Hand-over after the visit to an office-furniture dealer

The dealer fits out shared offices and wants a monitor arm of his own: a desk-clamped arm that carries one screen. People change desks daily, so anyone must be able to set the screen's height with one hand and find it still there an hour later.

What he asks for:
- Screens of 2 to 9 kg, with VESA MIS-D holes, 75 x 75 and 100 x 100 mm, M4. Take the weight at the mounting face.
- Clamps on desks 10 to 80 mm thick, without drilling or marking them.
- Reach of at least 380 mm from the base's axis to the mounting face. Screen centre up to at least 350 mm above the desk, with at least 230 mm of height travel. The screen must not tip as it rises.
- Swings at least 120 degrees each way on its base, then stops. Tilts 70 degrees up and 10 down, and turns from landscape to portrait.
- No more than 40 N of hand force to move a balanced screen in any direction.
- Nothing bends for good under 1.5 times the heaviest screen.
- Two leads of up to 7 mm run covered along the arm, and can be laid in with their plugs on.
- Ten moves a day for ten years, indoors and dry.
- No more than 3 kg with all its fixings.

Volume is 60,000 a year. Works cost should stay under 25 euros, packed.

The maker is a mid-sized hardware firm. It has presses, moulding, light-metal casting, machining, welding, coating and assembly lines. Its regular suppliers cover turned and formed parts, heat treatment, plating, extrusions, powder metal, rubber, springs, fasteners and packaging.

---

**What the screen does to the arm**

1. **Loads.** 9 kg is 88 N, and the proof load is 132 N. At the 424 mm reach chosen below, the base sees 88 x 0.424 = 37 N m, or 56 N m at proof. The clamp is worst off with the arm swung sideways, because the foot is narrow there.

**Getting high enough without long links**

2. **Two arms, the lower one rising.** The lower arm climbs 144.5 mm and reaches 103 mm. Links of 200 mm then swing from 53 degrees up to 31 down.
   - Travel: 200 x (sin 53 + sin 31) = 263 mm.
   - Reach with the links level: 103 + 26.5 + 200 + 40.5 + 26.5 + 27.5 = 424 mm.
   - Top plate centre: 2 + 42.5 + 146 + 58.5 + 160 - 8.5 = 400 mm above the desk.

   A flat lower arm only 40 mm high would end about 100 mm lower, under the 350 mm asked. Longer links would win that back, but would raise the lifting moment in proportion.

3. **A parallelogram, not one link.** Elbow, two links and knuckle keep the head upright. A single link would tip the screen by the full 84 degrees of swing.

**Holding any screen from 2 to 9 kg**

4. **Gas spring.** The heaviest screen asks 88 x 0.2 = 17.6 N m.
   - Friction alone would have to hold that, and raising the screen would then take 2 x 17.6 / 0.2 = 176 N.
   - A counterweight 100 mm behind the pivot would weigh 18 kg, against 3 kg for the whole arm.
   - A 750 N gas spring with 70 mm of stroke does it. Its pins stand 187 to 219 mm apart at the heaviest setting, inside its free length of 222 mm.

5. **Balance by moving the spring's foot.** A slider in the elbow sets the foot 6 to 25 mm below the upper link's pivot. With about 820 N of thrust at level, that gives 5 to 20.5 N m. An M8 bolt moves it and locks itself. The bolt is shut in between the slot's floor and a hollow keeper screw, because the thrust along it reverses between the top and bottom of the lift.

6. **Two stub pins at the upper rear pivot.** At the lightest setting the spring's eye, 13 mm across, sits 6 mm below this pivot. A through pin would run into it, so each ear turns on its own shoulder screw.

7. **Friction set by length.** The other three pivots have 8 mm pins with a disc spring outside each ear, giving 350 N. Six faces hold 6 x 350 N x 0.2 x 5.9 mm = 2.5 N m, which covers an estimated 1.2 N m of imbalance. Each screw is tightened home on its pin's end, so nobody adjusts these pivots on the line.

**Swivels that do not rock**

8. **Two bearings far apart.** The base has a flanged bush and a sleeve, 17 mm between centres: 37 / 0.017 = 2200 N, or 8.8 MPa on 25 x 10 mm. At the elbow the slider's slot starts 8 mm from the axis, so a 25 mm spigot cannot go on upward. A 10 mm tempered king pin can. It puts the sleeve 35 mm from the bush: 28 / 0.035 = 800 N, or 8 MPa. The pin is pressed in 0.012 to 0.028 mm tight. At most that puts 0.028 / 15 / 0.000038 = 49 MPa on its seat and 2.76 x 49 = 135 MPa in the seat's skin, which yields at 160; another 0.01 mm would make it 184. A nylon-tipped screw between the bearings adds drag and keeps the arm from lifting off. A rib in the lower spigot meets a lug in the base at 135 degrees each way.

**Gripping 10 to 80 mm of desk**

9. **A jaw with two heights.** One fixed jaw would need 70 mm of screw travel and would always hang at its lowest. Here the jaw moves by 27.5 mm, and about 60 mm of travel covers desks from under 5 to about 91 mm. The notches hook downward, so clamping seats the jaw's screws.

10. **Tempered C45, 6 mm for the upright and 5 mm for the jaw.** At proof, sideways, the clamp needs 132 x (424 - 28) / 28 = 1900 N. On the upright's slotted section that is 1900 x 36 / (35 x 6² / 6) = 326 MPa, and the root of the loaded notch bears more than twice as much. S355 would yield there. C45 tempered to about 870 MPa would do so from about 1400 N at 5 mm, by estimate; at 6 mm it holds to 1400 x (6/5)² = 2000 N. An EPDM pad and a soft cap on the pressure disc face the desk.

**A head that stays where it is put**

11. **Three friction joints.** The pan pin is borne in both cheeks of the knuckle and carries two disc springs at 790 N. The tilt bracket is squeezed on fibre washers by one M6 bolt. The plate turns on a shouldered rivet with two disc springs at 1150 N. The upper holes of the 100 mm pattern are open slots, so a screen with that pattern can be hung on two started screws.

**Leads**

12. **Covers that open.** The lower arm has a screwed cover and the lower link a snap-on lid. The rear cover has a loop with slits above and below it. Under the link's web there is 9 mm of depth at the middle; where the shell gets shallower, a 15 mm slot in the web gives the leads room.

**Making 60,000 a year under 25 euros**

The cost aim decides the links: pressed S355 channels, 2 mm thick, with holes reamed in line, instead of castings with machined pivots. It also favours catalogue bushes, springs and screws.

- **Base, lower arm, elbow, knuckle, swivel link:** die-cast A380, powder coated. They need draft, cored bosses and 0.4 mm of stock on most machined seats.
- **Upright, jaw, disc, links, bracket, plate:** progressive dies, one thickness each. The upright and the jaw bend at 1.5 thicknesses. The upright's rear screw holes lie close to its bend, so they are drilled and countersunk after bending.
- **Pins, clamp screw, adjusting bolt, rivet:** cold headed, with no undercuts. Ends that are spun over stay soft.
- **King pin:** extruded, tempered, ground.
- **Slider:** sintered, then tapped and reamed.
- **Shells, lid and covers:** ABS, 2 mm. Most barbs are formed through openings; only the top shell needs slides.
- **Knob:** glass-filled PA6, moulded on the clamp screw. **Soft caps:** TPE.
- **Bought:** gas spring, bushes, disc springs, washers, drag screws, keeper, clinch nut, spring pin, screws.

**Order of assembly**

1. Mould the knob on its screw, turn the screw through the jaw, spin its tip over the disc and fit the cap.
2. Screw the upright to the base. Fit pad, jaw and rear cover.
3. Press in bushes, sleeves and king pin.
4. Pin the spring to the slider; fit slider, bolt and keeper in the elbow.
5. Fix the upper link with its stub pins. Raise it to 64 degrees, where the spring is slack, and pin link, knuckle and spring together.
6. Press the link down to 53 degrees and pin the lower link, which then stops it. Fit both shells and the lid.
7. Join base and lower arm, set the drag screw and fit the arm's cover. Put the elbow on the lower arm and set its drag screw.
8. Rivet the plate to the bracket, bolt that to the swivel link, and pin the link into the knuckle. Test the arm.

**Check against the brief**

- **2 to 9 kg:** not shown yet. At nominal thrust it is about 1.8 to 9.6 kg with the arm level, but a spring 6% weak ends it at 9 kg. The thrust's tolerance and its loss over ten years have to be settled with the supplier. Staying put at every height: to be tested, with 2.5 N m of friction against an estimated 1.2 N m.
- **VESA 75 and 100:** met, 5 mm holes for M4.
- **Desks 10 to 80 mm:** met, under 5 to about 91 mm. Marking: to be tested on soft tops.
- **Reach, height, travel:** met, 424, 400 and 263 mm. The head stays upright, apart from play. Over the desk, a screen more than about 340 mm high touches down before it has travelled 230 mm; the dealer must be asked whether he needs it with such screens.
- **Swing:** met in angle, 135 degrees each way, but not in the stop. The stop has no buffer; by estimate a 9 kg screen knocked into it at about 0.8 m/s cracks it. It must move out to the hub's rim, clear of the leads that leave the arm there, and get a rubber buffer within the 15 degrees to spare, sized and tested with a shoved 9 kg screen.
- **Tilt and turn:** met with the head straight, 85 degrees up, 15 down and portrait. Panned, 70 degrees up is to be tested at both ends of the lift, since at the full 85 degrees the plate meets the top shell there. At the lowest height and full pan a soft tilt cap brushes the shell, whose front end must be cut back to clear the cap, and the plate too if that touches at 70 degrees.
- **40 N:** missed in part. Lifting takes up to (2.5 + 1.2) / (0.2 x cos 53°) = 31 N, at the top, without the friction of the loaded pins and the gas spring. That must be worked out, and the disc springs eased if it exceeds the 9 N left. Tilting the heaviest screen takes 2 x 88 N x 27.5 mm = 4.8 N m with the bolt just tight enough, panning or turning it less: under 40 N from about 120 mm off the axis. Pushing the screen straight back or forward turns both swivels on the lower arm's 103 mm and takes an estimated 55 to 85 N. A longer lower arm would ease it, at the price of bulk and clamp load. Instead, needle bearings on a hardened ring must replace the base's bush and sleeve, at more cost and with a wider neck. The rear base screws stand only 2 mm from the present socket, so their place has to be worked out with it. The elbow then asks 800 N x 0.15 x (12.5 + 5) mm / 103 mm = 20 N with the lower arm square to the push; whether both drag screws and other positions keep within 40 N is to be tested.
- **1.5 times load:** to be tested. The upright's loaded notch is good for about 2000 N of clamp force against the 1900 N needed, and the lower arm bears an estimated 150 of 160 MPa. Both margins are thinner than the estimates behind them, and the 1900 N leaves out the arm's own weight and a hard-turned knob. The notch has to be reckoned with both, and the upright widened if it falls short; then arm and upright must still be proof-loaded. The king pin's seat bears up to 135 of 160 MPa from the press fit alone, and at proof the load adds up to 6 x 1200 N x 34.5 mm / (15 x 17²) = 57 MPa of pressure at the seat's mouth, where 25 / 2.76 = 9 MPa would use up the rest. The seat needs more length or wall. It must then be proof-loaded at the tightest fit, and the pin's grip tested at the loosest.
- **Leads:** to be tested with real leads over the whole lift.
- **Ten years:** to be tested. The links' pivots, both swivels and the pan run in bushes for this.
- **3 kg:** met as drawn, about 2.7 kg with the loose fixing kit. That leaves about 0.3 kg for needle bearings, wider neck and buffer, to be weighed.
- **25 euros:** not costed; this must be done before release, with packing, needle bearings and buffer. Pressed links, catalogue parts and pivots without adjustment serve it.

**Still to be changed**

The model below still has the bare stop and plain base bearings. Both hold up release: the stop for safety, the bearings because the dealer's 40 N is missed. So does the king pin's seat, which is still as short and thin-walled as reckoned above. The top shell's front end is not cut back yet either.

design.py (build123d, millimetres) builds the pieces and their assembly, and ends with product, the parts list, where each made piece names the folder of its shop programs. Its other words: bodies: what moves as one, the first standing still; joins: how the copies of a body hold; joints: a tree, each at 0 in the pose drawn; after: joints that move first; holds_by: the pair that keeps a setting, or hand, or load; flexible: thin and springy; stops: copies that meet at the end of a range; loops: pins that close a linkage; couples: gears, screws, belts and cables; order: each copy with the way it comes from, and how far; show: about six seconds of the product at work; stands: false if it is held, hung or bolted down; mounted: what a wall, door or bench holds; tube: a soft hose that may be pinched shut; carries: the load of its use; yearly: how many are made in a year; spec: the ratings, loads, sizes and flows of such a product; turn: leaves its place by turning. Part 1 of 2:

FILE: design.py
"""Gas-spring monitor arm with desk clamp and VESA plate, for screens of 2 to 9 kg."""
import math
from functools import cache

from build123d import *


DRAFT, WALL, PLAY = 1.5, 2, 0.2  # draft of dies, wall of the covers, play round them
UP = (Align.CENTER, Align.CENTER, Align.MIN)
SIDES = (-1, 1)
M6_CLEAR, M6_SINK = 6.6, 13.5  # hole and countersink of an ISO 10642 M6 screw

DESK_Z, BASE_TURN, LIFT, PAN = 149, -10, 53, -5
SWIVEL_LIMIT, PAN_LIMIT, TILT_UP, TILT_DOWN = 135, 90, 85, 15

# Base, from the middle of its underside
BASE_H, RIM_H, RIM_LEAN, RIM_LAND, PAD_T = 41, 9, 2.5, 3, 1
BASE_REAR, BASE_FRONT, BASE_BOW, BASE_CORNER = (-39.5, 33), (48, 36), (0.2, 1, 7), 4  # corners; bow of rear, sides, front
BASE_SCREWS, BASE_THREAD = [(-10.5, -16), (-10.5, 16), (25, 0)], (11.5, 13.5)  # thread and drill depth
BASE_RIBS, RIB_T = (-90, -30, 0, 30, 90), 2
FOOT_Y, FOOT_X = 24.5, (38, 43)  # the broad foot's inner edge, at the sides and in front
FOOT_H, FOOT_CORE, FOOT_PITCH = 1, (3.5, 8.5), 8  # it stands proud where the pad is stuck on, and a row of holes cores it

# Swivels
HUB_D, SPIGOT_D, SOCKET_D, BUSH_FLANGE, BUSH_T, FIT = 42, 25, 28, 35, 1.5, 0.05  # bushes, spigots and sockets
BUSH_L, SLEEVE_L, SPIGOT_L = 11.5, 10, (28.5, 18.5)  # each swivel has a flanged bush and, far from it, a sleeve; spigots at the base and at the elbow
KING_D, KING_BORE, KING_L, KING_SEAT, KING_TIGHT = 10, 12, 50, (15, 21), 0.02  # the stepped pin that lengthens the elbow's spigot
DRAG_AT, DRAG_L, DRAG_TIP = 15, 10, (3, 1.6, 3)  # the drag screw lies between bush and sleeve, where tipping moves nothing; its nylon tip
GROOVE_D, GROOVE_W = 22.5, 3.5  # for that tip
SPIGOT_CORE, HUB_CORE = 7, 6  # radius of a spigot's hollow, and how far it goes into the hub
DOG_R, DOG_H, DOG_ANGLE = (5, 12.2), 5, 32  # the swivel's stop: a rib in the lower spigot's hollow that stands out from its end
STOCK, END_PLAY = 0.4, 0.5  # left on cast seats for machining; room beyond the end of a bush, spigot or pin

# Clamp, in the base's frame
UPRIGHT_T, UPRIGHT_R, JAW_T, JAW_R = 6, 9, 5, 7.5  # C45 bends at 1.5 thicknesses
UPRIGHT_X, UPRIGHT_W, UPRIGHT_L, UPRIGHT_CORNER, FLANGE_END = -25, 48, 107, 8, 36
NOTCH_TOP, NOTCH_PITCH, NOTCH_D, NOTCH_LIP, CHANNEL_Y, JAW_SCREW_D, JAW_SCREW_L = -39, 27.5, 5.5, 0.5, 7.5, 5, 10  # the jaw's screws end short of its face, clear of the desk
NOTCHES = [NOTCH_TOP - i * NOTCH_PITCH for i in range(3)]
BEADS = [(-17.1, -56, 5, 84), (17.1, -56, 5, 84), (0, -19.5, 9.8, 12)]  # y, z, width, length; they keep clear of the bend and of each other
BEAD_H, PILOT_D = 0.8, 8
JAW_W, JAW_TIP_W, JAW_TOP, JAW_Z, JAW_END = 34, 26, -58, -104, 20
COLLAR_H = 1.5  # lengthens the thread under the jaw
SCREW_X, SCREW_D, SCREW_PITCH, SCREW_SHOULDER, SCREW_L = 8, 8, 1.25, -63.5, 75.5
SCREW_HEX, SCREW_HEAD_H, TIP_D, TIP_HEAD, DISC_PLAY = 10, 7, 5.5, (8, 1.5), 0.4
DISC_D, DISC_T, DISC_CUP_D, DISC_CUP_H = 49, 2.5, 14, 3.5
CAP_D, CAP_H, STUD_PITCH, STUD_H = 53, 7, 5, 0.7
KNOB_R, KNOB_TIP, KNOB_WAIST, KNOB_H, KNOB_HUB_D, KNOB_HUB_H, KNOB_TURN = 25, 10, 11, 14, 15, 18, -41
COVER_BACK, COVER_LAP, LOOP_R, LOOP_Z, HOOK_Z, HOOK_W = -34.5, 2, 22.5, (-84, -17), (-83, -16), 12
COVER_SLIT, COVER_RAMP = 12.6, 22  # a cord is laid in through the slit, which also lets the sides spring: the cover pulls off with about 20 N

# Lower arm, from its lower hub's face: level circles (z, x, radius)
ARM_REACH, ARM_RISE, HUB_H = 103, 144.5, 11
ARM_ROWS = [(11, 0, 20.8), (15, 3, 19.6), (21, 8, 19.2), (29, 14.2, 19.7), (40, 22.6, 20.3), (58, 37, 21), (78, 53.4, 21.2),
            (94, 67.2, 21), (108, 81.8, 20.5), (118, 93.5, 20.3), (126, 100.8, 20.3), (ARM_RISE - HUB_H, ARM_REACH, 20.8)]
SEAM_X, ARM_WALL, ARM_RIBS, ARM_RIB_X = 8, 5.2, (13, 39, 65, 91, 114), 3  # the crossed ribs between these heights take the twist
HAUNCH_Y, HAUNCH_Z = (11, 16), 28  # the side walls thicken inward below this height, where they stand on the lower hub
COVER_SCREW_Z, TONGUE_W, CABLE_NOTCH_Z = 121.5, 15, (39, 94)
COVER_THREAD, TOE_X, TOE_W, TOE_L = (9.5, 11.5), (14, 17), 7, 3.5  # thread and drill depth, and the cover's toe

# Parallelogram and balance, in the elbow's frame
LINK_L, PIVOT_A, PIVOT_STEP = 200, (26.5, 58.5), (7, -36)
PIVOT_B = (PIVOT_A[0] + PIVOT_STEP[0], PIVOT_A[1] + PIVOT_STEP[1])
LINK_GAP = PIVOT_STEP[0] * math.sin(math.radians(LIFT)) - PIVOT_STEP[1] * math.cos(math.radians(LIFT))
LOWEST = 2 * math.degrees(math.atan2(PIVOT_STEP[0], -PIVOT_STEP[1])) - LIFT  # the links' edges meet at LIFT, and again here
LUG_Y, LUG_R, PIN_D, PIN_HEAD = 11.75, 10, 8, (13, 1.8)
STUB_HEAD, STUB_THREAD, STUB_L, STUB_BOSS_Y = (15, 2), 6, 5.8, 12.5
STUB_SEAT = (6.1, 1.1)  # it centres the plain root of a stub pin's thread
PIN_KEY, PIN_SOCKET, PIN_SCREW, PIN_THREAD = 4, 3, (5, 8), (9, 11)  # a pivot pin's socket, its screw, and the depths of thread and drill
LINK_T, LINK_R, LINK_WEB, LINK_EAR, UPPER_EAR, LINK_CUTBACK = 2, 2, 11, 8, 9.5, 24
CABLE_SLOT = (35, 73, 15)  # in the lower link's web, where the belly is shallow: from, to, width
LINK_BUSH, STUB_BUSH = (PIN_D, 10, 5.5, 15, 1), (10, 12, 3, 18, 1)  # bore, outside, length, flange, its thickness
LINK_SPRING = (8.2, 16, 0.6, 1.05, 0.78)  # DIN 2093: bore, outside, thickness, free and fitted height
LINK_IN = LUG_Y + LINK_BUSH[4]
LINK_OUT = LINK_IN + LINK_T
CATCH_Z, WINDOW_H, WINDOW_R, BARB, RAMP, LINK_PILOT = 2, 5, 0.2, 0.7, 30, 6
SHELL_CATCH_Z = CATCH_Z + 2 * PLAY  # the lower shell's barbs have room for the link's paint, and play to click in
TOP_HOOKS, SHELL_HOOKS, LID_HOOK, TOP_HOOK_W, SNAP_W, LID_HOOK_W, LID_STEM_W = (32, 168), (52, 150), 136, 8, 5, 12, 20
BOLT_X, BOLT_D, BOLT_END, BOLT_HEAD, BOLT_BORE, BOLT_KEY, BOLT_SOCKET, BOLT_PLAY = 14.5, 8, 20.5, (8.9, 4), 9, 4, 3.5, 0.1
BOLT_TIP = (6, 2.5)  # plain, it stands in a blind hole in the slot's floor
SLOT_X, SLOT_W, SLOT_Z, SLOT_FRONT, BRIDGE_Z = 8, 12.4, (23, 52.5), 21.5, 62
KEEPER_D, KEEPER_L, KEEPER_KEY = 10, 4, 5  # a hollow screw in the bridge holds the bolt down, and the key passes through it
KEEPER_Z = BRIDGE_Z - KEEPER_L
KEEPER_THREAD_Z = KEEPER_Z - 1.5
SLIDER_W, SLIDER_PIN, SLIDER_DROP, SLIDER_CHEEK, SLIDER_TRAVEL, SPRING_PIN_D = 12, 14, 10.5, 5.5, 19, 6
GAS_L, GAS_STROKE, GAS_ROD, GAS_TUBE, GAS_BODY, GAS_END, GAS_FORCE = 222, 70, 8, 18, 112, 20, 750  # a little longer than its pins ever stand apart
TUBE_EYE, ROD_EYE = (16, 10, 8.1), (13, 5, 6.1)  # outside, thickness, hole; the rod is ordered with a narrow eye

# Elbow
ELBOW_DOME, ELBOW_DOME_R, FLAT_Y, FLAT_Z, FLAT_TURN = (22, 0, 0.5), 62, 18.8, 11, 7

# Shells, along the links from their rear pivots
TOP_W, TOP_ROOF, TOP_FLAT, TOP_SHOULDER = 47, 15.3, 22, -1.5
TOP_EDGE = [(-11.5, TOP_SHOULDER), (-8, -10), (0, -15.5), (20, -20), (60, -23.5), (110, -25), (150, -24.5), (187, -22.5), (202, -18.5), (211, -10), (214, TOP_SHOULDER)]
SHELL_W, SHELL_TOP, BELLY_X, BELLY_Z, BELLY_R, BELLY_SAG = 41.5, 19, 114.5, -24.3, 750, 8
SHELL_SIDE = [(9, SHELL_TOP, 4), (-19, 0, 7), (-1, -16), (4, -30), (200, -30), (204, -10), (211.5, 0, 12), (210, SHELL_TOP, 4)]
CABLE_HOLES, CABLE_HOLE, LID_X, LID_W = (37.5, 163.5), (11, 13), (43.5, 157.5), 34.6

# Head: the knuckle from its upper pivot, the rest from the pan axis
PAN_X, FORK_Z, FORK_GAP, FORK_H, FORK_BACK, KNUCKLE_R, EYE_SLOT = 40.5, -12, 15, 30, 15, 11, 11
STOP_RIB, FORK_CUTTER, FORK_CUT = (15, 4), 63, 10.5
NOSE_R, TONGUE_T, TILT_X, TILT_Z, BARREL_R, BARREL_L = 9, 12.5, 26.5, 3.5, 10.5, 18
PAN_WELL, PAN_HEAD, PAN_SEAT = 16.5, (16.35, 4.5), (12.5, 3)  # the pan pin's head is borne in the upper cheek, its screw is sunk in the lower
PAN_SHIM, PAN_SPRING = (8, 14, 1), (8.2, 16, 0.9, 1.25, 1.05)  # DIN 988 and DIN 2093
TILT_WASHER, PIVOT_HOLE, EAR_HOLES, RIVET_HOLE = (6.4, 21, 1.5), 6.2, (6.3, 8.7), 8.1  # the far ear takes a clinch nut
CONE_WASHER = (6.4, 14, 1.5, 1.9)  # DIN 6796, as tightened for the heaviest screen
BRACKET_T, BRACKET_R, BRACKET_WEB, EAR_R, TILT_STOP = 2.5, 2, 13.5, 12.2, 11.3
TILT_CAP_R, TILT_CAP_H, TILT_CAP_LIP, TILT_CAP_BEAD = 14, 9.2, 1.2, 0.5
EAR_IN = BARREL_L / 2 + TILT_WASHER[2]
EAR_OUT = EAR_IN + BRACKET_T
VESA, VESA_HOLE = (75, 100), 5  # VESA MIS-D
PLATE_T, PLATE_HALF, PLATE_TOP, PLATE_WAIST, DISH_D, DISH_H, DISH_HOLE = 2, 57, 53.5, 36.5, 46, 6, (12, 10.5, 6.5)
RIVET_D, RIVET_HEAD, RIVET_TAIL_D, RIVET_TAIL = 10, (20, 2), 8, (11, 1.2)  # shank and tail
THRUST_WASHER, LARGE_WASHER, PLATE_WASHER = (10.5, 22, 1), (10.5, 30, 2.5), (10.2, 20, 1)
PLATE_SPRING = (10.2, 20, 1.1, 1.55, 1.3)  # DIN 2093
PLATE_Z = THRUST_WASHER[2] + LARGE_WASHER[2]
PLATE_SPRING_Z = PLATE_Z + PLATE_T + PLATE_WASHER[2] + PLATE_SPRING[4]
RIVET_GRIP = PLATE_SPRING_Z + PLATE_SPRING[4]


def tan(angle):
    return math.tan(math.radians(angle))


def polar(radius, angle):
    return radius * math.cos(math.radians(angle)), radius * math.sin(math.radians(angle))


def mirrored(half):
    """The corners on one side of x = 0, then their mirror images."""
    return half + [(-x, *rest) for x, *rest in reversed(half) if x]


def outline(corners):
    """A face from corners (x, y) or (x, y, radius)."""
    with BuildSketch() as face:
        Polygon(*[c[:2] for c in corners], align=None)
        for x, y, *radius in corners:
            if radius:
                fillet(face.vertices().sort_by_distance((x, y, 0))[0], radius[0])
    return face.sketch


def prism(face, plane, amount, taper=0, both=False):
    """An extrusion of a face or of corners; taper narrows it away from the plane."""
    with BuildPart() as part:
        with BuildSketch():
            add(outline(face) if isinstance(face, list) else face)
        extrude(amount=abs(amount))
        if taper:
            draft(part.faces() - part.faces().filter_by(Plane.XY), Plane.XY, taper)
        if both or amount < 0:
            mirror(part.part, about=Plane.XY, mode=Mode.ADD if both else Mode.REPLACE)
    return plane * part.part


def turned(corners):
    """A round body from corners (radius, z)."""
    with BuildPart() as part:
        with BuildSketch(Plane.XZ):
            add(outline(corners))
        revolve(axis=Axis.Z)
    return part.part


def block(x, y, z):
    return Solid.make_box(x[1] - x[0], y[1] - y[0], z[1] - z[0], Plane((x[0], y[0], z[0])))


def post(x, y, length, width, tip, height):
    """A rib from its tip at z = tip; it grows toward its root."""
    corners = [(x + i * length / 2, y + j * width / 2) for i, j in ((-1, -1), (1, -1), (1, 1), (-1, 1))]
    return prism(corners, Plane.XY.offset(tip), height, -0.6)


def rod(d, start, way, length, taper=0):
    plane = Plane(start, z_dir=way)
    return Solid.make_cone(d / 2, d / 2 - length * tan(taper), length, plane) if taper else Solid.make_cylinder(d / 2, length, plane)


def cross_hole(d, x, z):
    return rod(d, (x, -HUB_D, z), (0, 1, 0), 2 * HUB_D)


def tapped(d, start, way, thread, depth):
    """A blind tapped hole, with the drill's point."""
    core = {4: 3.3, 5: 4.2, 6: 5}[d] / 2
    return Plane(start, z_dir=way) * turned([(0, -1), (d / 2, -1), (d / 2, thread), (core, thread), (core, depth), (0, depth + core * tan(31))])


def countersunk(start, way):
    """The seat of an ISO 10642 M6 head."""
    return Plane(start, z_dir=way) * turned([(0, -0.5), (M6_SINK / 2 + 0.5, -0.5), (M6_CLEAR / 2, (M6_SINK - M6_CLEAR) / 2), (M6_CLEAR / 2, 8), (0, 8)])


def barb(wall, catch, way=1, ramp=RAMP):
    """Corners (across, along) of a barb over an edge. With a ramp it lets go under a firm pull; without, it must be prised aside."""
    return [(wall + out, catch + way * (0.02 - out * tan(ramp) + land)) for out, land in ((PLAY, 0), (-BARB, 0), (-BARB, 0.5))]


def dog(radii, half_angle, tip, height):
    """A stop between two radii, about +x, from its tip at z = tip. It is set out by its draft, so that two of them meet over their whole flanks."""
    inner, outer = radii
    out = (DOG_H - END_PLAY) / 2 * tan(1) / math.sin(math.radians(half_angle))
    corners = [polar(inner, -half_angle), *(polar(outer, half_angle * i) for i in (-1, 0, 1)), polar(inner, half_angle)]
    return prism(corners, Plane((out, 0, tip)), height, -1)


def bent(corners, thickness, radius):
    """The section of a strip whose inside runs along corners, turning left by right angles."""
    runs = [(Vector(b) - Vector(a)).normalized() for a, b in zip(corners, corners[1:])]
    outs = [Vector(r.Y, -r.X) * thickness for r in runs]
    outer = [Vector(c) + o for c, o in zip(corners, [outs[0], *(a + b for a, b in zip(outs, outs[1:])), outs[-1]])]
    return outline([corners[0], *((*c, radius) for c in corners[1:-1]), corners[-1], (outer[-1].X, outer[-1].Y),
                    *((o.X, o.Y, radius + thickness) for o in outer[-2:0:-1]), (outer[0].X, outer[0].Y)])


# ---------------------------------------------------------------- base and clamp

@cache
def rim(corner):
    (rear, rear_y), (front, front_y), (rear_bow, side_bow, front_bow) = BASE_REAR, BASE_FRONT, BASE_BOW
    with BuildSketch() as face:
        with BuildLine():
            SagittaArc((rear, -rear_y), (rear, rear_y), rear_bow)
            SagittaArc((rear, rear_y), (front, front_y), side_bow)
            SagittaArc((front, front_y), (front, -front_y), front_bow)
            SagittaArc((front, -front_y), (rear, -rear_y), side_bow)
        make_face()
        fillet(face.vertices(), corner)
    return face.wire().edges()


def base_section(z, flare, inset=0):
    """The outline between the round neck (flare 0) and the rim (flare 1)."""
    def point(edge, t):
        out = (edge @ t - edge.arc_center).normalized()
        return (edge @ t) * flare + out * ((1 - flare) * HUB_D / 2 - inset) + Vector(0, 0, z)
    return Wire([Edge.make_three_point_arc(*(point(edge, t) for t in (0, 0.5, 1))) for edge in rim(BASE_CORNER * (2 if inset > RIM_LEAN else 1))])


def flare(z):
    fall = (BASE_H - z) / (BASE_H - RIM_H)
    return 0.04 * fall + 0.96 * fall ** 3.3


BASE_DRAG_Z, ELBOW_DRAG_Z = BASE_H + BUSH_T - DRAG_AT, DRAG_AT - BUSH_T
SOCKET_L = [length - BUSH_T for length in SPIGOT_L]
FOOT_EDGE = [(FOOT_X[0], -FOOT_Y, 5), (FOOT_X[1], 0, 60), (FOOT_X[0], FOOT_Y, 5)]
PAD = [(-24, -31.4, 2), (5, -32.8, 300), (46, -33.2, 2), (57.5, 0, 90), (46, 33.2, 2), (5, 32.8, 300), (-24, 31.4, 2), (-24, FOOT_Y, 2), *FOOT_EDGE[::-1], (-24, -FOOT_Y, 2)]  # covers the foot
FOOT_HOLES = [(x, s * (FOOT_Y + 5 + min(x, 0) / 20)) for s in SIDES for x in range(-28, 45, FOOT_PITCH)]  # the side rows draw in with the rim toward the rear
FOOT_HOLES += [(FOOT_X[1] + 5 - abs(y) / 6, y) for y in range(-20, 21, FOOT_PITCH)]


@cache
def base_casting():
    inset, sink, ceiling = RIM_LEAN + RIM_LAND + 0.3, 1.5, 30  # the hollow underside
    floor = BASE_H + BUSH_T - SPIGOT_L[0] - DOG_H - END_PLAY
    with BuildPart() as room:
        add(Solid.make_loft([base_section(z - sink, flare(z), 3 + (inset - 3) * flare(z)) for z in range(RIM_H, ceiling + 1, 3)]))
        add(Solid.make_loft([base_section(0, 1, inset - 0.3), base_section(RIM_H - sink, 1, inset)], ruled=True))
        add(rod(SOCKET_D + 6, (0, 0, UPRIGHT_T), (0, 0, 1), ceiling, -DRAFT), mode=Mode.SUBTRACT)
        add(post(-19, 0, 16, 10, BASE_DRAG_Z - 5.5, 20), mode=Mode.SUBTRACT)
        for x, y in BASE_SCREWS:
            add(rod(12, (x, y, UPRIGHT_T), (0, 0, 1), ceiling, -DRAFT), mode=Mode.SUBTRACT)
        for angle in BASE_RIBS:
            rib = prism(mirrored([(RIB_T / 2, 0), (RIB_T / 2 + ceiling * tan(2.3), ceiling)]), Plane.YZ.offset(SOCKET_D / 2), 50)
            add(rib.rotate(Axis.Z, angle), mode=Mode.SUBTRACT)
        add(prism([(UPRIGHT_X, -30), (FLANGE_END + 1, -30), (FLANGE_END + 1, 30), (UPRIGHT_X, 30)], Plane.XY, UPRIGHT_T, 3))
        add(prism([(-45, -FOOT_Y), *FOOT_EDGE, (-45, FOOT_Y)], Plane.XY, ceiling + 1, DRAFT), mode=Mode.INTERSECT)
    with BuildPart() as base:
        add(Solid.make_loft([base_section(z, flare(z)) for z in (RIM_H + (BASE_H - RIM_H) * i / 8 for i in range(9))]))
        add(Solid.make_loft([base_section(0, 1, RIM_LEAN), base_section(RIM_H - 1.5, 1, 0.02), base_section(RIM_H, 1)], ruled=True))
        add(room.part, mode=Mode.SUBTRACT)
        add(prism(PAD, Plane.XY, -FOOT_H, DRAFT))
        add([rod(FOOT_CORE[0], (x, y, -FOOT_H), (0, 0, 1), FOOT_CORE[1], 3) for x, y in FOOT_HOLES], mode=Mode.SUBTRACT)
        add(rod(SOCKET_D - 2 * STOCK, (0, 0, BASE_H), (0, 0, -1), BASE_H - floor, DRAFT), mode=Mode.SUBTRACT)
        add(dog((DOG_R[0], SOCKET_D / 2), 180 - SWIVEL_LIMIT - DOG_ANGLE, floor + DOG_H, -DOG_H).rotate(Axis.Z, 180))
        add([rod(4.8, (x, y, UPRIGHT_T), (0, 0, 1), BASE_THREAD[1] + (6 if y else 0), 2) for x, y in BASE_SCREWS], mode=Mode.SUBTRACT)
    return base.part

def make_base():
    with BuildPart() as base:
        add(base_casting())
        for x, y in BASE_SCREWS:
            add(tapped(6, (x, y, UPRIGHT_T), (0, 0, 1), *BASE_THREAD), mode=Mode.SUBTRACT)
        add(rod(SOCKET_D, (0, 0, BASE_H), (0, 0, -1), SOCKET_L[0]), mode=Mode.SUBTRACT)
        add(rod(6, (0, 0, BASE_DRAG_Z), (-1, 0, 0), HUB_D), mode=Mode.SUBTRACT)  # drag screw
    return base.part


def make_base_pad():
    return prism(PAD, Plane.XY, PAD_T)


def keyhole():
    """Corners (y, z) of the upright's slot: a channel, and for each place of a jaw screw a notch that hooks down behind a lip."""
    r, lift = NOTCH_D / 2, 7.5
    wall = CHANNEL_Y - r
    corners = [(CHANNEL_Y + r, NOTCHES[-1] + NOTCH_LIP, 2.4), (CHANNEL_Y + r, NOTCH_TOP + lift, 4)]
    for z in NOTCHES:
        corners += [(wall, z + lift, 2.5) if z != NOTCH_TOP else (2, z + lift, 5), (-r, z + 3.5, 5), (-r, z - r, r - 0.05), (r, z - r, r - 0.05), (r, z + NOTCH_LIP, 0.5)]
        corners += [(wall, z + NOTCH_LIP, 1.4)] * (z != NOTCHES[-1])
    return corners

def bead(y, z, width, length, face):
    plane = Plane((face - BEAD_H, y, z), x_dir=(0, 1, 0), z_dir=(1, 0, 0))
    with BuildPart() as part:
        for step in (0, BEAD_H):
            with BuildSketch(plane.offset(step)):
                RectangleRounded(width + 2 * step, length + 2 * step, min(width / 2 - 0.1, 3) + step)
        loft()
    return part.part


def make_upright():
    half = UPRIGHT_W / 2
    with BuildPart() as upright:
        add(prism(bent([(FLANGE_END, 0), (UPRIGHT_X, 0), (UPRIGHT_X, -UPRIGHT_L)], UPRIGHT_T, UPRIGHT_R), Plane.XZ, half, both=True))
        fillet(upright.edges().filter_by(Axis.X).group_by(Axis.Z)[0] + upright.edges().filter_by(Axis.Z).group_by(Axis.X)[-1], UPRIGHT_CORNER)
        for sizes in BEADS:
            add(bead(*sizes, UPRIGHT_X - UPRIGHT_T))
            add(bead(*sizes, UPRIGHT_X), mode=Mode.SUBTRACT)
        add(prism(keyhole(), Plane.YZ.offset(UPRIGHT_X), -UPRIGHT_T), mode=Mode.SUBTRACT)
        add(rod(PILOT_D, (0, 0, 0), (0, 0, 1), UPRIGHT_T), mode=Mode.SUBTRACT)  # pilot hole
        for x, y in BASE_SCREWS:
            add(countersunk((x, y, 0), (0, 0, 1)), mode=Mode.SUBTRACT)
    return upright.part


JAW_FACE = UPRIGHT_X + JAW_T
JAW_PLAN = [(JAW_FACE + JAW_R + 4, -JAW_W / 2, 10), (JAW_END, -JAW_TIP_W / 2, 4), (JAW_END, JAW_TIP_W / 2, 4), (JAW_FACE + JAW_R + 4, JAW_W / 2, 10)]
JAW_CORNER = 4


def make_jaw():
    with BuildPart() as jaw:
        add(prism(bent([(JAW_FACE, JAW_TOP), (JAW_FACE, JAW_Z), (JAW_END + 1, JAW_Z)], JAW_T, JAW_R), Plane.XZ, JAW_W / 2, both=True))
        fillet(jaw.edges().filter_by(Axis.X).group_by(Axis.Z)[-1], JAW_CORNER)
        add(prism(JAW_PLAN + [(UPRIGHT_X - 1, JAW_W / 2), (UPRIGHT_X - 1, -JAW_W / 2)], Plane.XY, -2 * UPRIGHT_L), mode=Mode.INTERSECT)
        add(rod(SCREW_D + JAW_T, (SCREW_X, 0, JAW_Z), (0, 0, -1), JAW_T + COLLAR_H))
        add(rod(SCREW_D, (SCREW_X, 0, JAW_Z), (0, 0, -1), JAW_T + COLLAR_H), mode=Mode.SUBTRACT)
        for z in NOTCHES[1:]:
            add(rod(JAW_SCREW_D, (UPRIGHT_X, 0, z), (1, 0, 0), JAW_T + 1), mode=Mode.SUBTRACT)
    return jaw.part


def staked(d, head, z):
    """Corners of a shank d that is upset into a head from z on."""
    return [(d / 2, z), (head[0] / 2, z), (head[0] / 2, z + head[1], head[1] / 2), (0, z + head[1])]


def make_clamp_screw(tip=None):
    """From the shoulder that carries the disc."""
    with BuildPart() as screw:
        add(turned([(0, -SCREW_L), (SCREW_D / 2, -SCREW_L), (SCREW_D / 2, -0.4), (SCREW_D / 2 - 0.4, 0), (TIP_D / 2, 0),
                    *(tip or staked(TIP_D, TIP_HEAD, DISC_T + DISC_PLAY))]))
        with BuildSketch(Plane.XY.offset(-SCREW_L)):
            RegularPolygon(SCREW_HEX / 2, 6, major_radius=False)
        extrude(amount=-SCREW_HEAD_H)
    return screw.part


KNOB_Z = -SCREW_L - SCREW_HEAD_H - 3


def knob_wings(inset):
    corners = []
    for angle in (0, 120, 240):
        tips = [Vector(KNOB_R - inset, side * (KNOB_TIP / 2 - inset)).rotate(Axis.Z, angle) for side in SIDES]
        corners += [(tip.X, tip.Y, 3 - inset) for tip in tips] + [(*polar(KNOB_WAIST - inset, angle + 60), 25 + inset)]
    with BuildPart() as wings:
        add(prism(corners, Plane.XY.offset(KNOB_Z + KNOB_H), inset - KNOB_H, DRAFT))
        radius = KNOB_R + 1 - inset
        add(turned([(0, KNOB_Z + inset), (8, KNOB_Z + inset, 20), (radius - 1.5, KNOB_Z + 2.5 + inset, 6 - inset), (radius + 1, KNOB_Z + KNOB_H + 1), (0, KNOB_Z + KNOB_H + 1)]), mode=Mode.INTERSECT)
    return wings.part


def make_knob():
    with BuildPart() as knob:
        add(knob_wings(0))
        add(knob_wings(1.6), mode=Mode.SUBTRACT)
        add(turned([(0, KNOB_Z + 1), (KNOB_HUB_D / 2 + 0.3, KNOB_Z + 1), (KNOB_HUB_D / 2, KNOB_Z + KNOB_HUB_H, 2), (0, KNOB_Z + KNOB_HUB_H)]))
        add(make_clamp_screw(), mode=Mode.SUBTRACT)
    return knob.part


def dished(d, depth, thickness, outer, hole):
    """A round sheet whose middle is sunk at 45 degrees, from the underside of its floor."""
    r = d / 2
    return turned([(hole / 2, 0), (r, 0, 2), (r + depth, depth, 2), (outer / 2, depth), (outer / 2, depth + thickness),
                   (r + depth, depth + thickness, 2), (r, thickness, 2), (hole / 2, thickness)])


def make_disc():
    return dished(DISC_CUP_D, DISC_CUP_H, DISC_T, DISC_D, TIP_D + DISC_PLAY)


def make_disc_cap():
    """From the disc's top face."""
    r, low = DISC_D / 2, WALL - CAP_H + 0.5
    with BuildPart() as cap:
        add(turned([(0, 0), (r, 0), (r, -DISC_T), (r - 0.5, -DISC_T - 0.1), (r, low), (CAP_D / 2, low), (CAP_D / 2 - 0.2, low + CAP_H, 0.8), (0, low + CAP_H)]))
        with BuildSketch(Plane.XY.offset(low + CAP_H)):
            with Locations([p for p in GridLocations(STUD_PITCH, STUD_PITCH, 9, 9).local_locations if p.position.length < r - 1.5]):
                Rectangle(3.4, 3.4)
        extrude(amount=STUD_H, taper=50)
    return cap.part


def cable_loop(inset):
    return rod(2 * (LOOP_R - inset), (COVER_BACK + 0.5, 0, 0), (0, 0, -1), UPRIGHT_L)


def loop_ends():
    low, high = LOOP_Z
    return prism(mirrored([(10, high, 20), (LOOP_R + 1, high - 7), (LOOP_R + 1, low + 9.5), (10, low, 20)]), Plane.YZ.offset(COVER_BACK + WALL), -30, 1)


def cover_tray(grow, back, taper):
    rim_x, half = UPRIGHT_X - UPRIGHT_T + COVER_LAP, UPRIGHT_W / 2 + PLAY + grow
    return prism(mirrored([(half, 5), (half, -UPRIGHT_L - PLAY - grow, UPRIGHT_CORNER + grow)]), Plane.YZ.offset(rim_x), back - rim_x, taper)


def cover_slit():
    return prism(mirrored([(COVER_SLIT / 2, 10), (COVER_SLIT / 2, -UPRIGHT_L - 8)]), Plane.YZ.offset(COVER_BACK), 8, -1)


COVER_BARB = barb(UPRIGHT_W / 2, UPRIGHT_X, ramp=COVER_RAMP)


def barb_windows():
    """The slots through which the mould forms the rear cover's barbs."""
    root, tip, _ = COVER_BARB
    inner = LOOP_R - WALL - 1
    section = [(inner, COVER_BACK), (root[0] + 0.25, COVER_BACK), root, tip, (inner + 0.2, tip[1])]
    ends = lambda z: prism(mirrored([(40, z - HOOK_W / 2 - 0.2), (40, z + HOOK_W / 2 + 0.2)]), Plane.YZ.offset(COVER_BACK), 12, 1.2)
    return [prism([(x, s * y) for y, x in section], Plane.XY.offset(z), HOOK_W, both=True) & ends(z) for s in SIDES for z in HOOK_Z]


def make_rear_cover():
    inner, face, back = UPRIGHT_W / 2 + PLAY, UPRIGHT_X - UPRIGHT_T, COVER_BACK + WALL
    with BuildPart() as cover:
        add(cover_tray(WALL, COVER_BACK, 1))
        add(cover_tray(0, back, 0.6), mode=Mode.SUBTRACT)
        add(block((COVER_BACK, 0), (-30, 30), (-0.3, 10)), mode=Mode.SUBTRACT)
        top, bottom, root = HOOK_Z[1] + HOOK_W / 2, HOOK_Z[0] - HOOK_W / 2, LOOP_R - WALL
        add([prism(mirrored([(root, top), (root, bottom)]), Plane.YZ.offset(COVER_BACK), WALL), cover_slit()], mode=Mode.SUBTRACT)
        loop = cable_loop(0).cut(cable_loop(WALL), block((COVER_BACK + 0.5, 0), (-30, 30), (-UPRIGHT_L, 0)))
        add(loop & loop_ends())
        hook = [(inner, face + 1), *COVER_BARB, (inner + 0.3, UPRIGHT_X + 3), (inner + WALL - 0.2, UPRIGHT_X + 3), (inner + WALL - 0.05, face + 1)]
        for side in SIDES:
            for z in HOOK_Z:
                add(prism([(x, side * y) for y, x in hook], Plane.XY.offset(z), HOOK_W / 2 - 0.3, both=True))
            for z in (top - HOOK_W - 5, bottom + HOOK_W + 5):  # seats on the upright's back
                add(prism([(side * (root + 0.3), z - 0.8), (side * (inner + 1), z - 0.8), (side * (inner + 1), z + 0.8), (side * (root + 0.3), z + 0.8)], Plane.YZ.offset(back), face - back, 1))
        add(rod(3, (back, CHANNEL_Y + 0.7, NOTCHES[-1] + NOTCH_LIP + 1.7), (1, 0, 0), 5, 1))  # rests in the foot of the upright's slot
        add(barb_windows(), mode=Mode.SUBTRACT)
    return cover.part


# ---------------------------------------------------------------- lower arm

@cache
def arm_tube(inset=0):
    return Solid.make_loft([Wire.make_circle(r - inset, Plane((x, 0, z), x_dir=(-1, 0, 0), z_dir=(0, 0, 1))) for z, x, r in ARM_ROWS])


def arm_x(z):
    """The arm's middle at a height."""
    (z0, x0, _), (z1, x1, _) = next(pair for pair in zip(ARM_ROWS, ARM_ROWS[1:]) if pair[1][0] >= z)
    return x0 + (x1 - x0) * (z - z0) / (z1 - z0)


@cache
def ahead_of(offset):
    """All that lies more than offset ahead of the arm's middle, between its hubs."""
    low, high, far = ARM_ROWS[0][0] - 0.3, ARM_ROWS[-1][0] + 0.3, 2 * ARM_REACH
    line = [(offset, low), *((x + offset, z) for z, x, _ in ARM_ROWS[2:-2]), (ARM_REACH + offset, high)]
    with BuildSketch() as face:
        with BuildLine():
            Spline(line)
            Polyline(line[-1], (far, high + (far - line[-1][0]) * tan(DRAFT)), (far, low - (far - line[0][0]) * tan(DRAFT)), line[0])
        make_face()
        fillet(face.vertices().sort_by(Axis.X)[0], 2)
    return prism(face.sketch, Plane.XZ, HUB_D, both=True)


def cover_boss(out=0):
    return arm_x(COVER_SCREW_Z) + SEAM_X + out, 0, COVER_SCREW_Z


def arm_pocket():
    """The open underside with its ribs, haunches and boss."""
    def section(z, x, r):
        r -= ARM_WALL
        a, b = (Vector(x, 0, z) + Vector(*polar(r, side * (90 + DRAFT))) for side in SIDES)
        c, d = (p + Vector(*polar(25, side * DRAFT)) for side, p in zip(SIDES, (a, b)))
        return Wire([Edge.make_three_point_arc(a, (x - r, 0, z), b), *(Edge.make_line(p, q) for p, q in ((b, d), (d, c), (c, a)))])
    low, high = ARM_ROWS[0][0], ARM_ROWS[-1][0]
    with BuildPart() as pocket:
        add(Solid.make_loft([section(*row) for row in ARM_ROWS]))
        add(prism([(-30, low + 1.3), (150, low + 1.3 - 180 * tan(1)), (150, high - 0.2), (-30, high - 0.2 - 180 * tan(1))], Plane.XZ, HUB_D, both=True), mode=Mode.INTERSECT)
        for z0, z1 in zip(ARM_RIBS, ARM_RIBS[1:]):
            for s in SIDES:
                rib = [(-s * 18, z0 - RIB_T * 0.6), (s * 18, z1 - RIB_T * 0.6), (s * 18, z1 + RIB_T * 0.6), (-s * 18, z0 + RIB_T * 0.6)]
                add(prism(rib, Plane.YZ.offset(arm_x(z1) + ARM_RIB_X + 2), -50, -1) - ahead_of(ARM_RIB_X), mode=Mode.SUBTRACT)
        for s in SIDES:
            haunch = [(s * HAUNCH_Y[0], low), (s * HUB_D / 2, low), (s * HAUNCH_Y[1], HAUNCH_Z)]
            add(prism(haunch, Plane.YZ.offset(arm_x(HAUNCH_Z) + SEAM_X), -50, -2), mode=Mode.SUBTRACT)
        add(rod(8.5, cover_boss(), (-1, 0, 0), 32, -1), mode=Mode.SUBTRACT)
    return pocket.part


def hub_casting(length):
    """A hub from its face, with the spigot on top. Both are cored, and ribs carry the bush's flange."""
    r, core, deep = SPIGOT_D / 2 + STOCK, SPIGOT_CORE, HUB_CORE
    with BuildPart() as hub:
        add(turned([(0, -HUB_H), (HUB_D / 2, -HUB_H), (HUB_D / 2, STOCK), (18, STOCK), (17.6, -deep, 1), (r + 0.7, -deep, 1),
                    (r, length - 0.9), (r - 0.9, length), (core, length), (core - 0.6, -deep, 2), (0, -deep)]))
        add([post(16, 0, 7, 2.5, STOCK, -deep - 1).rotate(Axis.Z, 30 + 60 * i) for i in range(6)])
    return hub.part


def toe_slot():
    (rear, front), half = TOE_X, TOE_W / 2 + 0.3
    return prism([(rear, -half), (front, -half), (front, half), (rear, half)], Plane.XY.offset(HUB_H), -7, -1)


HUBS = [Location((0, 0, 0), (180, 0, 0)), Location((ARM_REACH, 0, ARM_RISE))]


@cache
def lower_arm_casting():
    with BuildPart() as arm:
        add(arm_tube())
        add([place * hub_casting(length) for place, length in zip(HUBS, SPIGOT_L)])
        add(HUBS[0] * dog(DOG_R, DOG_ANGLE, SPIGOT_L[0] + DOG_H, -DOG_H - SPIGOT_L[0] - HUB_CORE - 1))
        add(toe_slot(), mode=Mode.SUBTRACT)
        add(ahead_of(SEAM_X), mode=Mode.SUBTRACT)
        add(arm_pocket(), mode=Mode.SUBTRACT)
    return arm.part


def make_lower_arm():
    r = (SPIGOT_D - FIT) / 2
    with BuildPart() as arm:
        add(lower_arm_casting())
        low, high = DRAG_AT - GROOVE_W / 2, DRAG_AT + GROOVE_W / 2
        for place, length in zip(HUBS, SPIGOT_L):
            seat = [(r, 0), (HUB_D, 0), (HUB_D, length), (r, length), (r, high), (GROOVE_D / 2, high), (GROOVE_D / 2, low), (r, low)]
            add(place * turned(seat), mode=Mode.SUBTRACT)
        add(HUBS[1] * rod(KING_SEAT[0], (0, 0, SPIGOT_L[1]), (0, 0, -1), KING_SEAT[1]), mode=Mode.SUBTRACT)
        add(tapped(4, cover_boss(), (-1, 0, 0), *COVER_THREAD), mode=Mode.SUBTRACT)
    return arm.part


def king_profile(stock=0):
    seat, r, high = (KING_SEAT[0] + KING_TIGHT) / 2 + stock, (KING_D - FIT) / 2 + stock, KING_SEAT[1]
    return [(0, 0), (seat - 0.5, 0), (seat, 1), (seat, high - 3), (r, high), (r, KING_L - 1), (r - 0.6, KING_L), (0, KING_L)]


def make_king_pin():
    return turned(king_profile())


def screw_well():
    return rod(8.6, cover_boss(WALL), (1, 0, 0), 20, -1)


def make_arm_cover():
    (low, high), rear, front = CABLE_NOTCH_Z, TOE_X[0] + 0.4, TOE_X[1] - PLAY
    toe = [(rear, HUB_H - TOE_L), (front - 0.6, HUB_H - TOE_L + 0.1), (front, HUB_H), (20, HUB_H), (21, HUB_H + 2.5), (rear, HUB_H + 2.3)]
    with BuildPart() as cover:
        add(arm_tube())
        add(arm_tube(WALL + 0.4), mode=Mode.SUBTRACT)
        add(ahead_of(SEAM_X + PLAY), mode=Mode.INTERSECT)
        for side in SIDES:  # the cables go in and out beside the tongues
            y, out = side * TONGUE_W / 2, side * HUB_D
            add(prism([(y, 0), (out, 0), (out, low), (y, low, 5)], Plane.YZ, 50, -0.7), mode=Mode.SUBTRACT)
            add(prism([(y, high, 6), (out, high), (out, COVER_SCREW_Z - 1), (y, COVER_SCREW_Z - 1, 3)], Plane.YZ.offset(arm_x(high)), 60, -0.7), mode=Mode.SUBTRACT)
        add(rod(11.6, cover_boss(), (1, 0, 0), 20, -1) & arm_tube(1))
        add(prism(toe, Plane.XZ, TOE_W / 2, both=True))  # stands in the lower hub's slot
        add(rod(4.5, cover_boss(), (1, 0, 0), WALL), mode=Mode.SUBTRACT)
        add(screw_well(), mode=Mode.SUBTRACT)
    return cover.part


# ---------------------------------------------------------------- upper arm

def elbow_slot():
    """The slider's guide, and the gap between the lugs."""
    (floor, ceiling), far, rise = SLOT_Z, 80, (SLOT_FRONT - SLOT_X) * tan(1)
    side = [(SLOT_X, floor), (SLOT_FRONT, floor - rise), (SLOT_FRONT, 9), (far, 5), (far, 80), (SLOT_X, 78), (SLOT_X, BRIDGE_Z + 2 * rise), (SLOT_FRONT, BRIDGE_Z),
            (SLOT_FRONT, ceiling + rise / 2), (SLOT_X, ceiling - rise / 2)]
    plan = [(SLOT_X, -SLOT_W / 2, 0.8), (far, -SLOT_W / 2 - (far - SLOT_X) * tan(1)), (far, SLOT_W / 2 + (far - SLOT_X) * tan(1)), (SLOT_X, SLOT_W / 2, 0.8)]
    return prism(side, Plane.XZ, HUB_D, both=True) & prism(plan, Plane.XY, 100)


KING_Z = SOCKET_L[1] - KING_SEAT[1]
SLEEVE_Z = KING_Z + KING_L - SLEEVE_L - 1


def elbow_core():
    """The socket, and the hollow above it round the slider's guide and the sleeve's boss."""
    half = [(SLOT_X - 2.5, 8.3, 1), (SLOT_X + 0.3, 8.3), (SLOT_X + 0.3, 20), (HUB_D, 20)]
    guide = half + [(x, -y, *r) for x, y, *r in reversed(half)]
    with BuildPart() as core:
        add(rod(SOCKET_D - 2 * STOCK, (0, 0, 0), (0, 0, 1), ELBOW_DOME_R, 1))
        with Locations(ELBOW_DOME):
            Sphere(ELBOW_DOME_R - 4, mode=Mode.INTERSECT)
        add(prism(guide, Plane.XY.offset(SOCKET_L[1] + END_PLAY), 45, -1), mode=Mode.SUBTRACT)
        add([rod(KING_BORE + 6, (0, 0, SLEEVE_Z), (0, 0, 1), 25, -DRAFT), post(-11, 0, 8, 3, SLEEVE_Z + 1, 25)], mode=Mode.SUBTRACT)
        add(rod(KING_BORE + 1, (0, 0, SOCKET_L[1]), (0, 0, 1), SLEEVE_Z - SOCKET_L[1], 1))
        add(rod(KING_BORE - STOCK, (0, 0, SLEEVE_Z), (0, 0, 1), SLEEVE_L + 5, DRAFT))
    return core.part


@cache
def elbow_casting():
    with BuildPart() as elbow:
        Cylinder(HUB_D / 2, 2 * HUB_D, align=UP)
        with Locations(ELBOW_DOME):
            Sphere(ELBOW_DOME_R, mode=Mode.INTERSECT)
        for side in SIDES:
            flat = prism([(side * FLAT_Y, FLAT_Z, 5), (side * (FLAT_Y + 5), FLAT_Z - 7), (side * (FLAT_Y + 5), 80), (side * FLAT_Y, 80)], Plane.YZ, HUB_D, both=True)
            add(flat.rotate(Axis.Z, side * FLAT_TURN), mode=Mode.SUBTRACT)
        fillet([e for e in elbow.faces().filter_by(GeomType.SPHERE)[0].outer_wire().edges()], 1.5)
        with BuildSketch(mode=Mode.PRIVATE) as lugs:
            with Locations(PIVOT_A, PIVOT_B):
                Circle(LUG_R + LUG_Y * tan(DRAFT))
            edge = polar(LUG_R + LUG_Y * tan(DRAFT), (LIFT + LOWEST) / 2)
            Polygon(Vector(10, PIVOT_B[1] - 3), Vector(PIVOT_B) - (0, 3), Vector(PIVOT_B) + edge, Vector(PIVOT_A) + edge, Vector(10, PIVOT_A[1] - 2), align=None)
        add(prism(lugs.sketch, Plane.XZ, LUG_Y, DRAFT, both=True))
        add(rod(LINK_BUSH[3], (PIVOT_A[0], -STUB_BOSS_Y, PIVOT_A[1]), (0, 1, 0), 2 * STUB_BOSS_Y))
        add(elbow_slot(), mode=Mode.SUBTRACT)
        add(elbow_core(), mode=Mode.SUBTRACT)
    return elbow.part

def make_elbow():
    with BuildPart() as elbow:
        add(elbow_casting())
        for cut in [rod(SOCKET_D, (0, 0, 0), (0, 0, 1), SOCKET_L[1]), rod(6, (0, 0, ELBOW_DRAG_Z), (-1, 0, 0), HUB_D), rod(KING_BORE, (0, 0, SLEEVE_Z), (0, 0, 1), SLEEVE_L),
                    rod(KEEPER_D, (BOLT_X, 0, KEEPER_THREAD_Z), (0, 0, 1), 20), rod(BOLT_BORE, (BOLT_X, 0, SLOT_Z[1] - 1), (0, 0, 1), 20), rod(BOLT_TIP[0] + 0.1, (BOLT_X, 0, BOLT_END), (0, 0, 1), 10),
                    cross_hole(STUB_THREAD, *PIVOT_A), cross_hole(LINK_BUSH[1], *PIVOT_B),
                    *(rod(STUB_SEAT[0], (PIVOT_A[0], s * STUB_BOSS_Y, PIVOT_A[1]), (0, -s, 0), STUB_SEAT[1]) for s in SIDES)]:
            add(cut, mode=Mode.SUBTRACT)
    return elbow.part

SLIDER_BACK, SLIDER_TOP = SLOT_X + PLAY - BOLT_X, SLOT_Z[1] - SLOT_Z[0] - SLIDER_DROP - SLIDER_TRAVEL
SLIDER_STEPS = (SLIDER_PIN - SLIDER_CHEEK, SLIDER_PIN - 2)


def slider_plan():
    front, fork, root = SLIDER_PIN + SLIDER_CHEEK, ROD_EYE[1] / 2 + 0.3, SLIDER_PIN - ROD_EYE[0] / 2 - 0.5
    half = [(SLIDER_BACK, SLIDER_W / 2, 1), (front, SLIDER_W / 2, 0.5), (front, fork, 0.5), (root, fork, 0.5)]
    return half + [(x, -y, r) for x, y, r in reversed(half)]


def make_slider():
    """On the bolt's axis, at the height of the spring's pin."""
    with BuildPart() as slider:
        add(prism(slider_plan(), Plane.XY.offset(-SLIDER_DROP), SLIDER_DROP + SLIDER_CHEEK))
        add(block((-20, SLIDER_STEPS[0]), (-10, 10), (SLIDER_TOP, 20)), mode=Mode.SUBTRACT)
        add(block((SLIDER_STEPS[1], 30), (-10, 10), (-20, -SLIDER_CHEEK)), mode=Mode.SUBTRACT)
        Cylinder(BOLT_D / 2, 40, mode=Mode.SUBTRACT)
        add(cross_hole(SPRING_PIN_D, SLIDER_PIN, 0), mode=Mode.SUBTRACT)
    return slider.part


BOLT_L = KEEPER_Z - BOLT_PLAY - BOLT_HEAD[1] - BOLT_END


def hex_socket(key, z, depth, taper=0):
    with BuildSketch() as face:
        RegularPolygon(key / 2, 6, major_radius=False)
    return prism(face.sketch, Plane.XY.offset(z), -depth, taper)


def make_adjusting_bolt():
    """It is shut in between the slot's floor and the keeper, so that the spring's thrust and both of the slider's stops meet solid metal."""
    r, (head, high), (tip, plain) = BOLT_D / 2, BOLT_HEAD, BOLT_TIP
    with BuildPart() as bolt:
        add(turned([(0, -BOLT_L), (tip / 2, -BOLT_L, 0.3), (tip / 2, plain - BOLT_L), (r, plain + 0.6 - BOLT_L), (r, 0), (head / 2, 0, 0.2), (head / 2, high, 0.3), (0, high)]))
        add(hex_socket(BOLT_KEY, high, BOLT_SOCKET), mode=Mode.SUBTRACT)
    return bolt.part


def link_side(ear):
    """Corners (x, z) of a link's wall, from the web round the ear to the free edge."""
    low = ear + (ear - LINK_EAR) * ear / LINK_CUTBACK
    rear = [(LINK_CUTBACK, -LINK_EAR, 0.9), (-ear, -low, ear - 0.1), (-ear, ear, ear - 0.1), (6, ear, 4), (16, LINK_GAP / 2, 4)]
    return rear + [(LINK_L - x, z, r) for x, z, r in reversed(rear)]


UPPER_HOLES, LOWER_HOLES = (STUB_BUSH[1], PIN_D), (PIN_D, PIN_D)
UPPER_WINDOWS = [(x, TOP_HOOK_W + 4 * PLAY) for x in TOP_HOOKS]
LOWER_WINDOWS = [(x, SNAP_W + 4 * PLAY) for x in SHELL_HOOKS] + [(LID_HOOK, LID_HOOK_W + 4 * PLAY)]
WEB_SLOT = [(CABLE_SLOT[i], j * CABLE_SLOT[2] / 2, 5) for i, j in ((0, -1), (1, -1), (1, 1), (0, 1))]


def link_window(x, width):
    return [(x + i * width / 2, CATCH_Z + j * WINDOW_H, WINDOW_R) for i, j in ((-1, 0), (1, 0), (1, 1), (-1, 1))]


def link(ear, holes, windows):
    """A steel channel from its rear pivot, web downward."""
    with BuildPart() as part:
        add(prism(bent([(-LINK_IN, 20), (-LINK_IN, -LINK_WEB), (LINK_IN, -LINK_WEB), (LINK_IN, 20)], LINK_T, LINK_R), Plane.YZ.offset(-20), LINK_L + 40))
        add(prism(link_side(ear) + [(LINK_L - LINK_CUTBACK, -20), (LINK_CUTBACK, -20)], Plane.XZ, HUB_D, both=True), mode=Mode.INTERSECT)
        for x, width in windows:
            add(prism(link_window(x, width), Plane.XZ, HUB_D, both=True), mode=Mode.SUBTRACT)
        add([cross_hole(d, x, 0) for d, x in zip(holes, (0, LINK_L))], mode=Mode.SUBTRACT)
        add(rod(LINK_PILOT, (LINK_L / 2, 0, 0), (0, 0, -1), 20), mode=Mode.SUBTRACT)
    return part.part


def make_upper_link():
    return link(UPPER_EAR, UPPER_HOLES, UPPER_WINDOWS)


def make_lower_link():
    return link(LINK_EAR, LOWER_HOLES, LOWER_WINDOWS) - prism(WEB_SLOT, Plane.XY, -20)


def headed(head):
    """Corners of a pin's head, which lies below z = 0."""
    return [(0, -head[1]), (head[0] / 2, -head[1], min(head[1] / 2, 1)), (head[0] / 2, 0, 0.3)]


def pin_profile(head, length):
    r = (PIN_D - FIT) / 2
    return [*headed(head), (r, 0), (r, length - 0.7), (r - 0.35, length), (0, length)]


def pin(head, length):
    """Its screw is tightened home on its end, so its length alone sets the disc springs."""
    with BuildPart() as part:
        add(turned(pin_profile(head, length)))
        add(hex_socket(PIN_KEY, PIN_SOCKET - head[1], PIN_SOCKET), mode=Mode.SUBTRACT)
        add(tapped(PIN_SCREW[0], (0, 0, length), (0, 0, -1), *PIN_THREAD), mode=Mode.SUBTRACT)
    return part.part


PIN_L = 2 * (LINK_OUT + LINK_SPRING[4])


def make_pivot_pin():
    """It passes right through both ears and a disc spring outside each; these press the ears on the bushes' flanges with 350 N."""
    return pin(PIN_HEAD, PIN_L)


STUB_JOURNAL = LINK_OUT + STUB_BUSH[4] + 0.1 - STUB_BOSS_Y
STUB_SHOULDER = [*headed(STUB_HEAD), (STUB_BUSH[0] / 2 - FIT, 0), (STUB_BUSH[0] / 2 - FIT, STUB_JOURNAL)]


def make_stub_pin():
    """The upper link's rear pivots are two shoulder screws, tight on the elbow's lugs, so that the spring's eye can pass between them."""
    r, end = STUB_THREAD / 2, STUB_JOURNAL + STUB_L
    with BuildPart() as stub:
        add(turned([*STUB_SHOULDER, (r, STUB_JOURNAL), (r, end), (0, end)]))
        add(hex_socket(PIN_KEY, PIN_SOCKET - STUB_HEAD[1], PIN_SOCKET), mode=Mode.SUBTRACT)
    return stub.part


def top_hull(inset):
    half, roof, flat = TOP_W / 2 - inset, TOP_ROOF - inset, TOP_FLAT / 2
    with BuildSketch() as face:
        with BuildLine():
            for s in SIDES:
                Bezier((s * flat, roof), (s * (half - (roof - TOP_SHOULDER) * tan(1)), roof), (s * half, TOP_SHOULDER), weights=[1, 0.7, 1])
                Line((s * half, TOP_SHOULDER), (s * (half + 30 * tan(1)), TOP_SHOULDER - 30))
            Line((-flat, roof), (flat, roof))
            Line((-half - 30 * tan(1), TOP_SHOULDER - 30), (half + 30 * tan(1), TOP_SHOULDER - 30))
        make_face()
    return prism(face.sketch, Plane.YZ.offset(-100), LINK_L + 200)


HOOK_IN, HOOK_T = LINK_OUT + PLAY, 1.4
HOOK_LEDGE = [(LINK_OUT - BARB, 11.6), (HOOK_IN, 11)]  # the underside of a hook's root slopes clear of the link's bend
TOP_BARB = barb(LINK_OUT, -CATCH_Z - PLAY, -1, ramp=0)  # with play, so that it drops into the painted link's window


def top_side():
    with BuildSketch() as side:
        with BuildLine():
            Spline(TOP_EDGE)
            ThreePointArc(TOP_EDGE[0], (-8.5, 8), (0, TOP_ROOF + 1))
            Polyline((0, TOP_ROOF + 1), (TOP_EDGE[-1][0] + 2.5, TOP_ROOF + 1), TOP_EDGE[-1])
        make_face()
    return prism(side.sketch, Plane.XZ, TOP_W, both=True)


def make_top_shell():
    tip, end = LINK_OUT - BARB, -CATCH_Z - 3.5
    hook = [(tip, TOP_ROOF), *HOOK_LEDGE, *TOP_BARB, (HOOK_IN + 0.3, end), (HOOK_IN + HOOK_T - 0.2, end), (HOOK_IN + HOOK_T + 0.1, TOP_ROOF)]
    with BuildPart() as shell:
        add(top_hull(0))
        add(top_hull(WALL), mode=Mode.SUBTRACT)
        add(top_side(), mode=Mode.INTERSECT)
        for x in TOP_HOOKS:  # hooks into the link's windows, and seats on its web
            for s in SIDES:
                add(prism([(s * y, z) for y, z in hook], Plane.YZ.offset(x), TOP_HOOK_W / 2, both=True) & top_hull(WALL / 2))
            add(block((x - 0.6, x + 0.6), (-9, 9), (LINK_WEB + LINK_T, TOP_ROOF - 1)))
    return shell.part
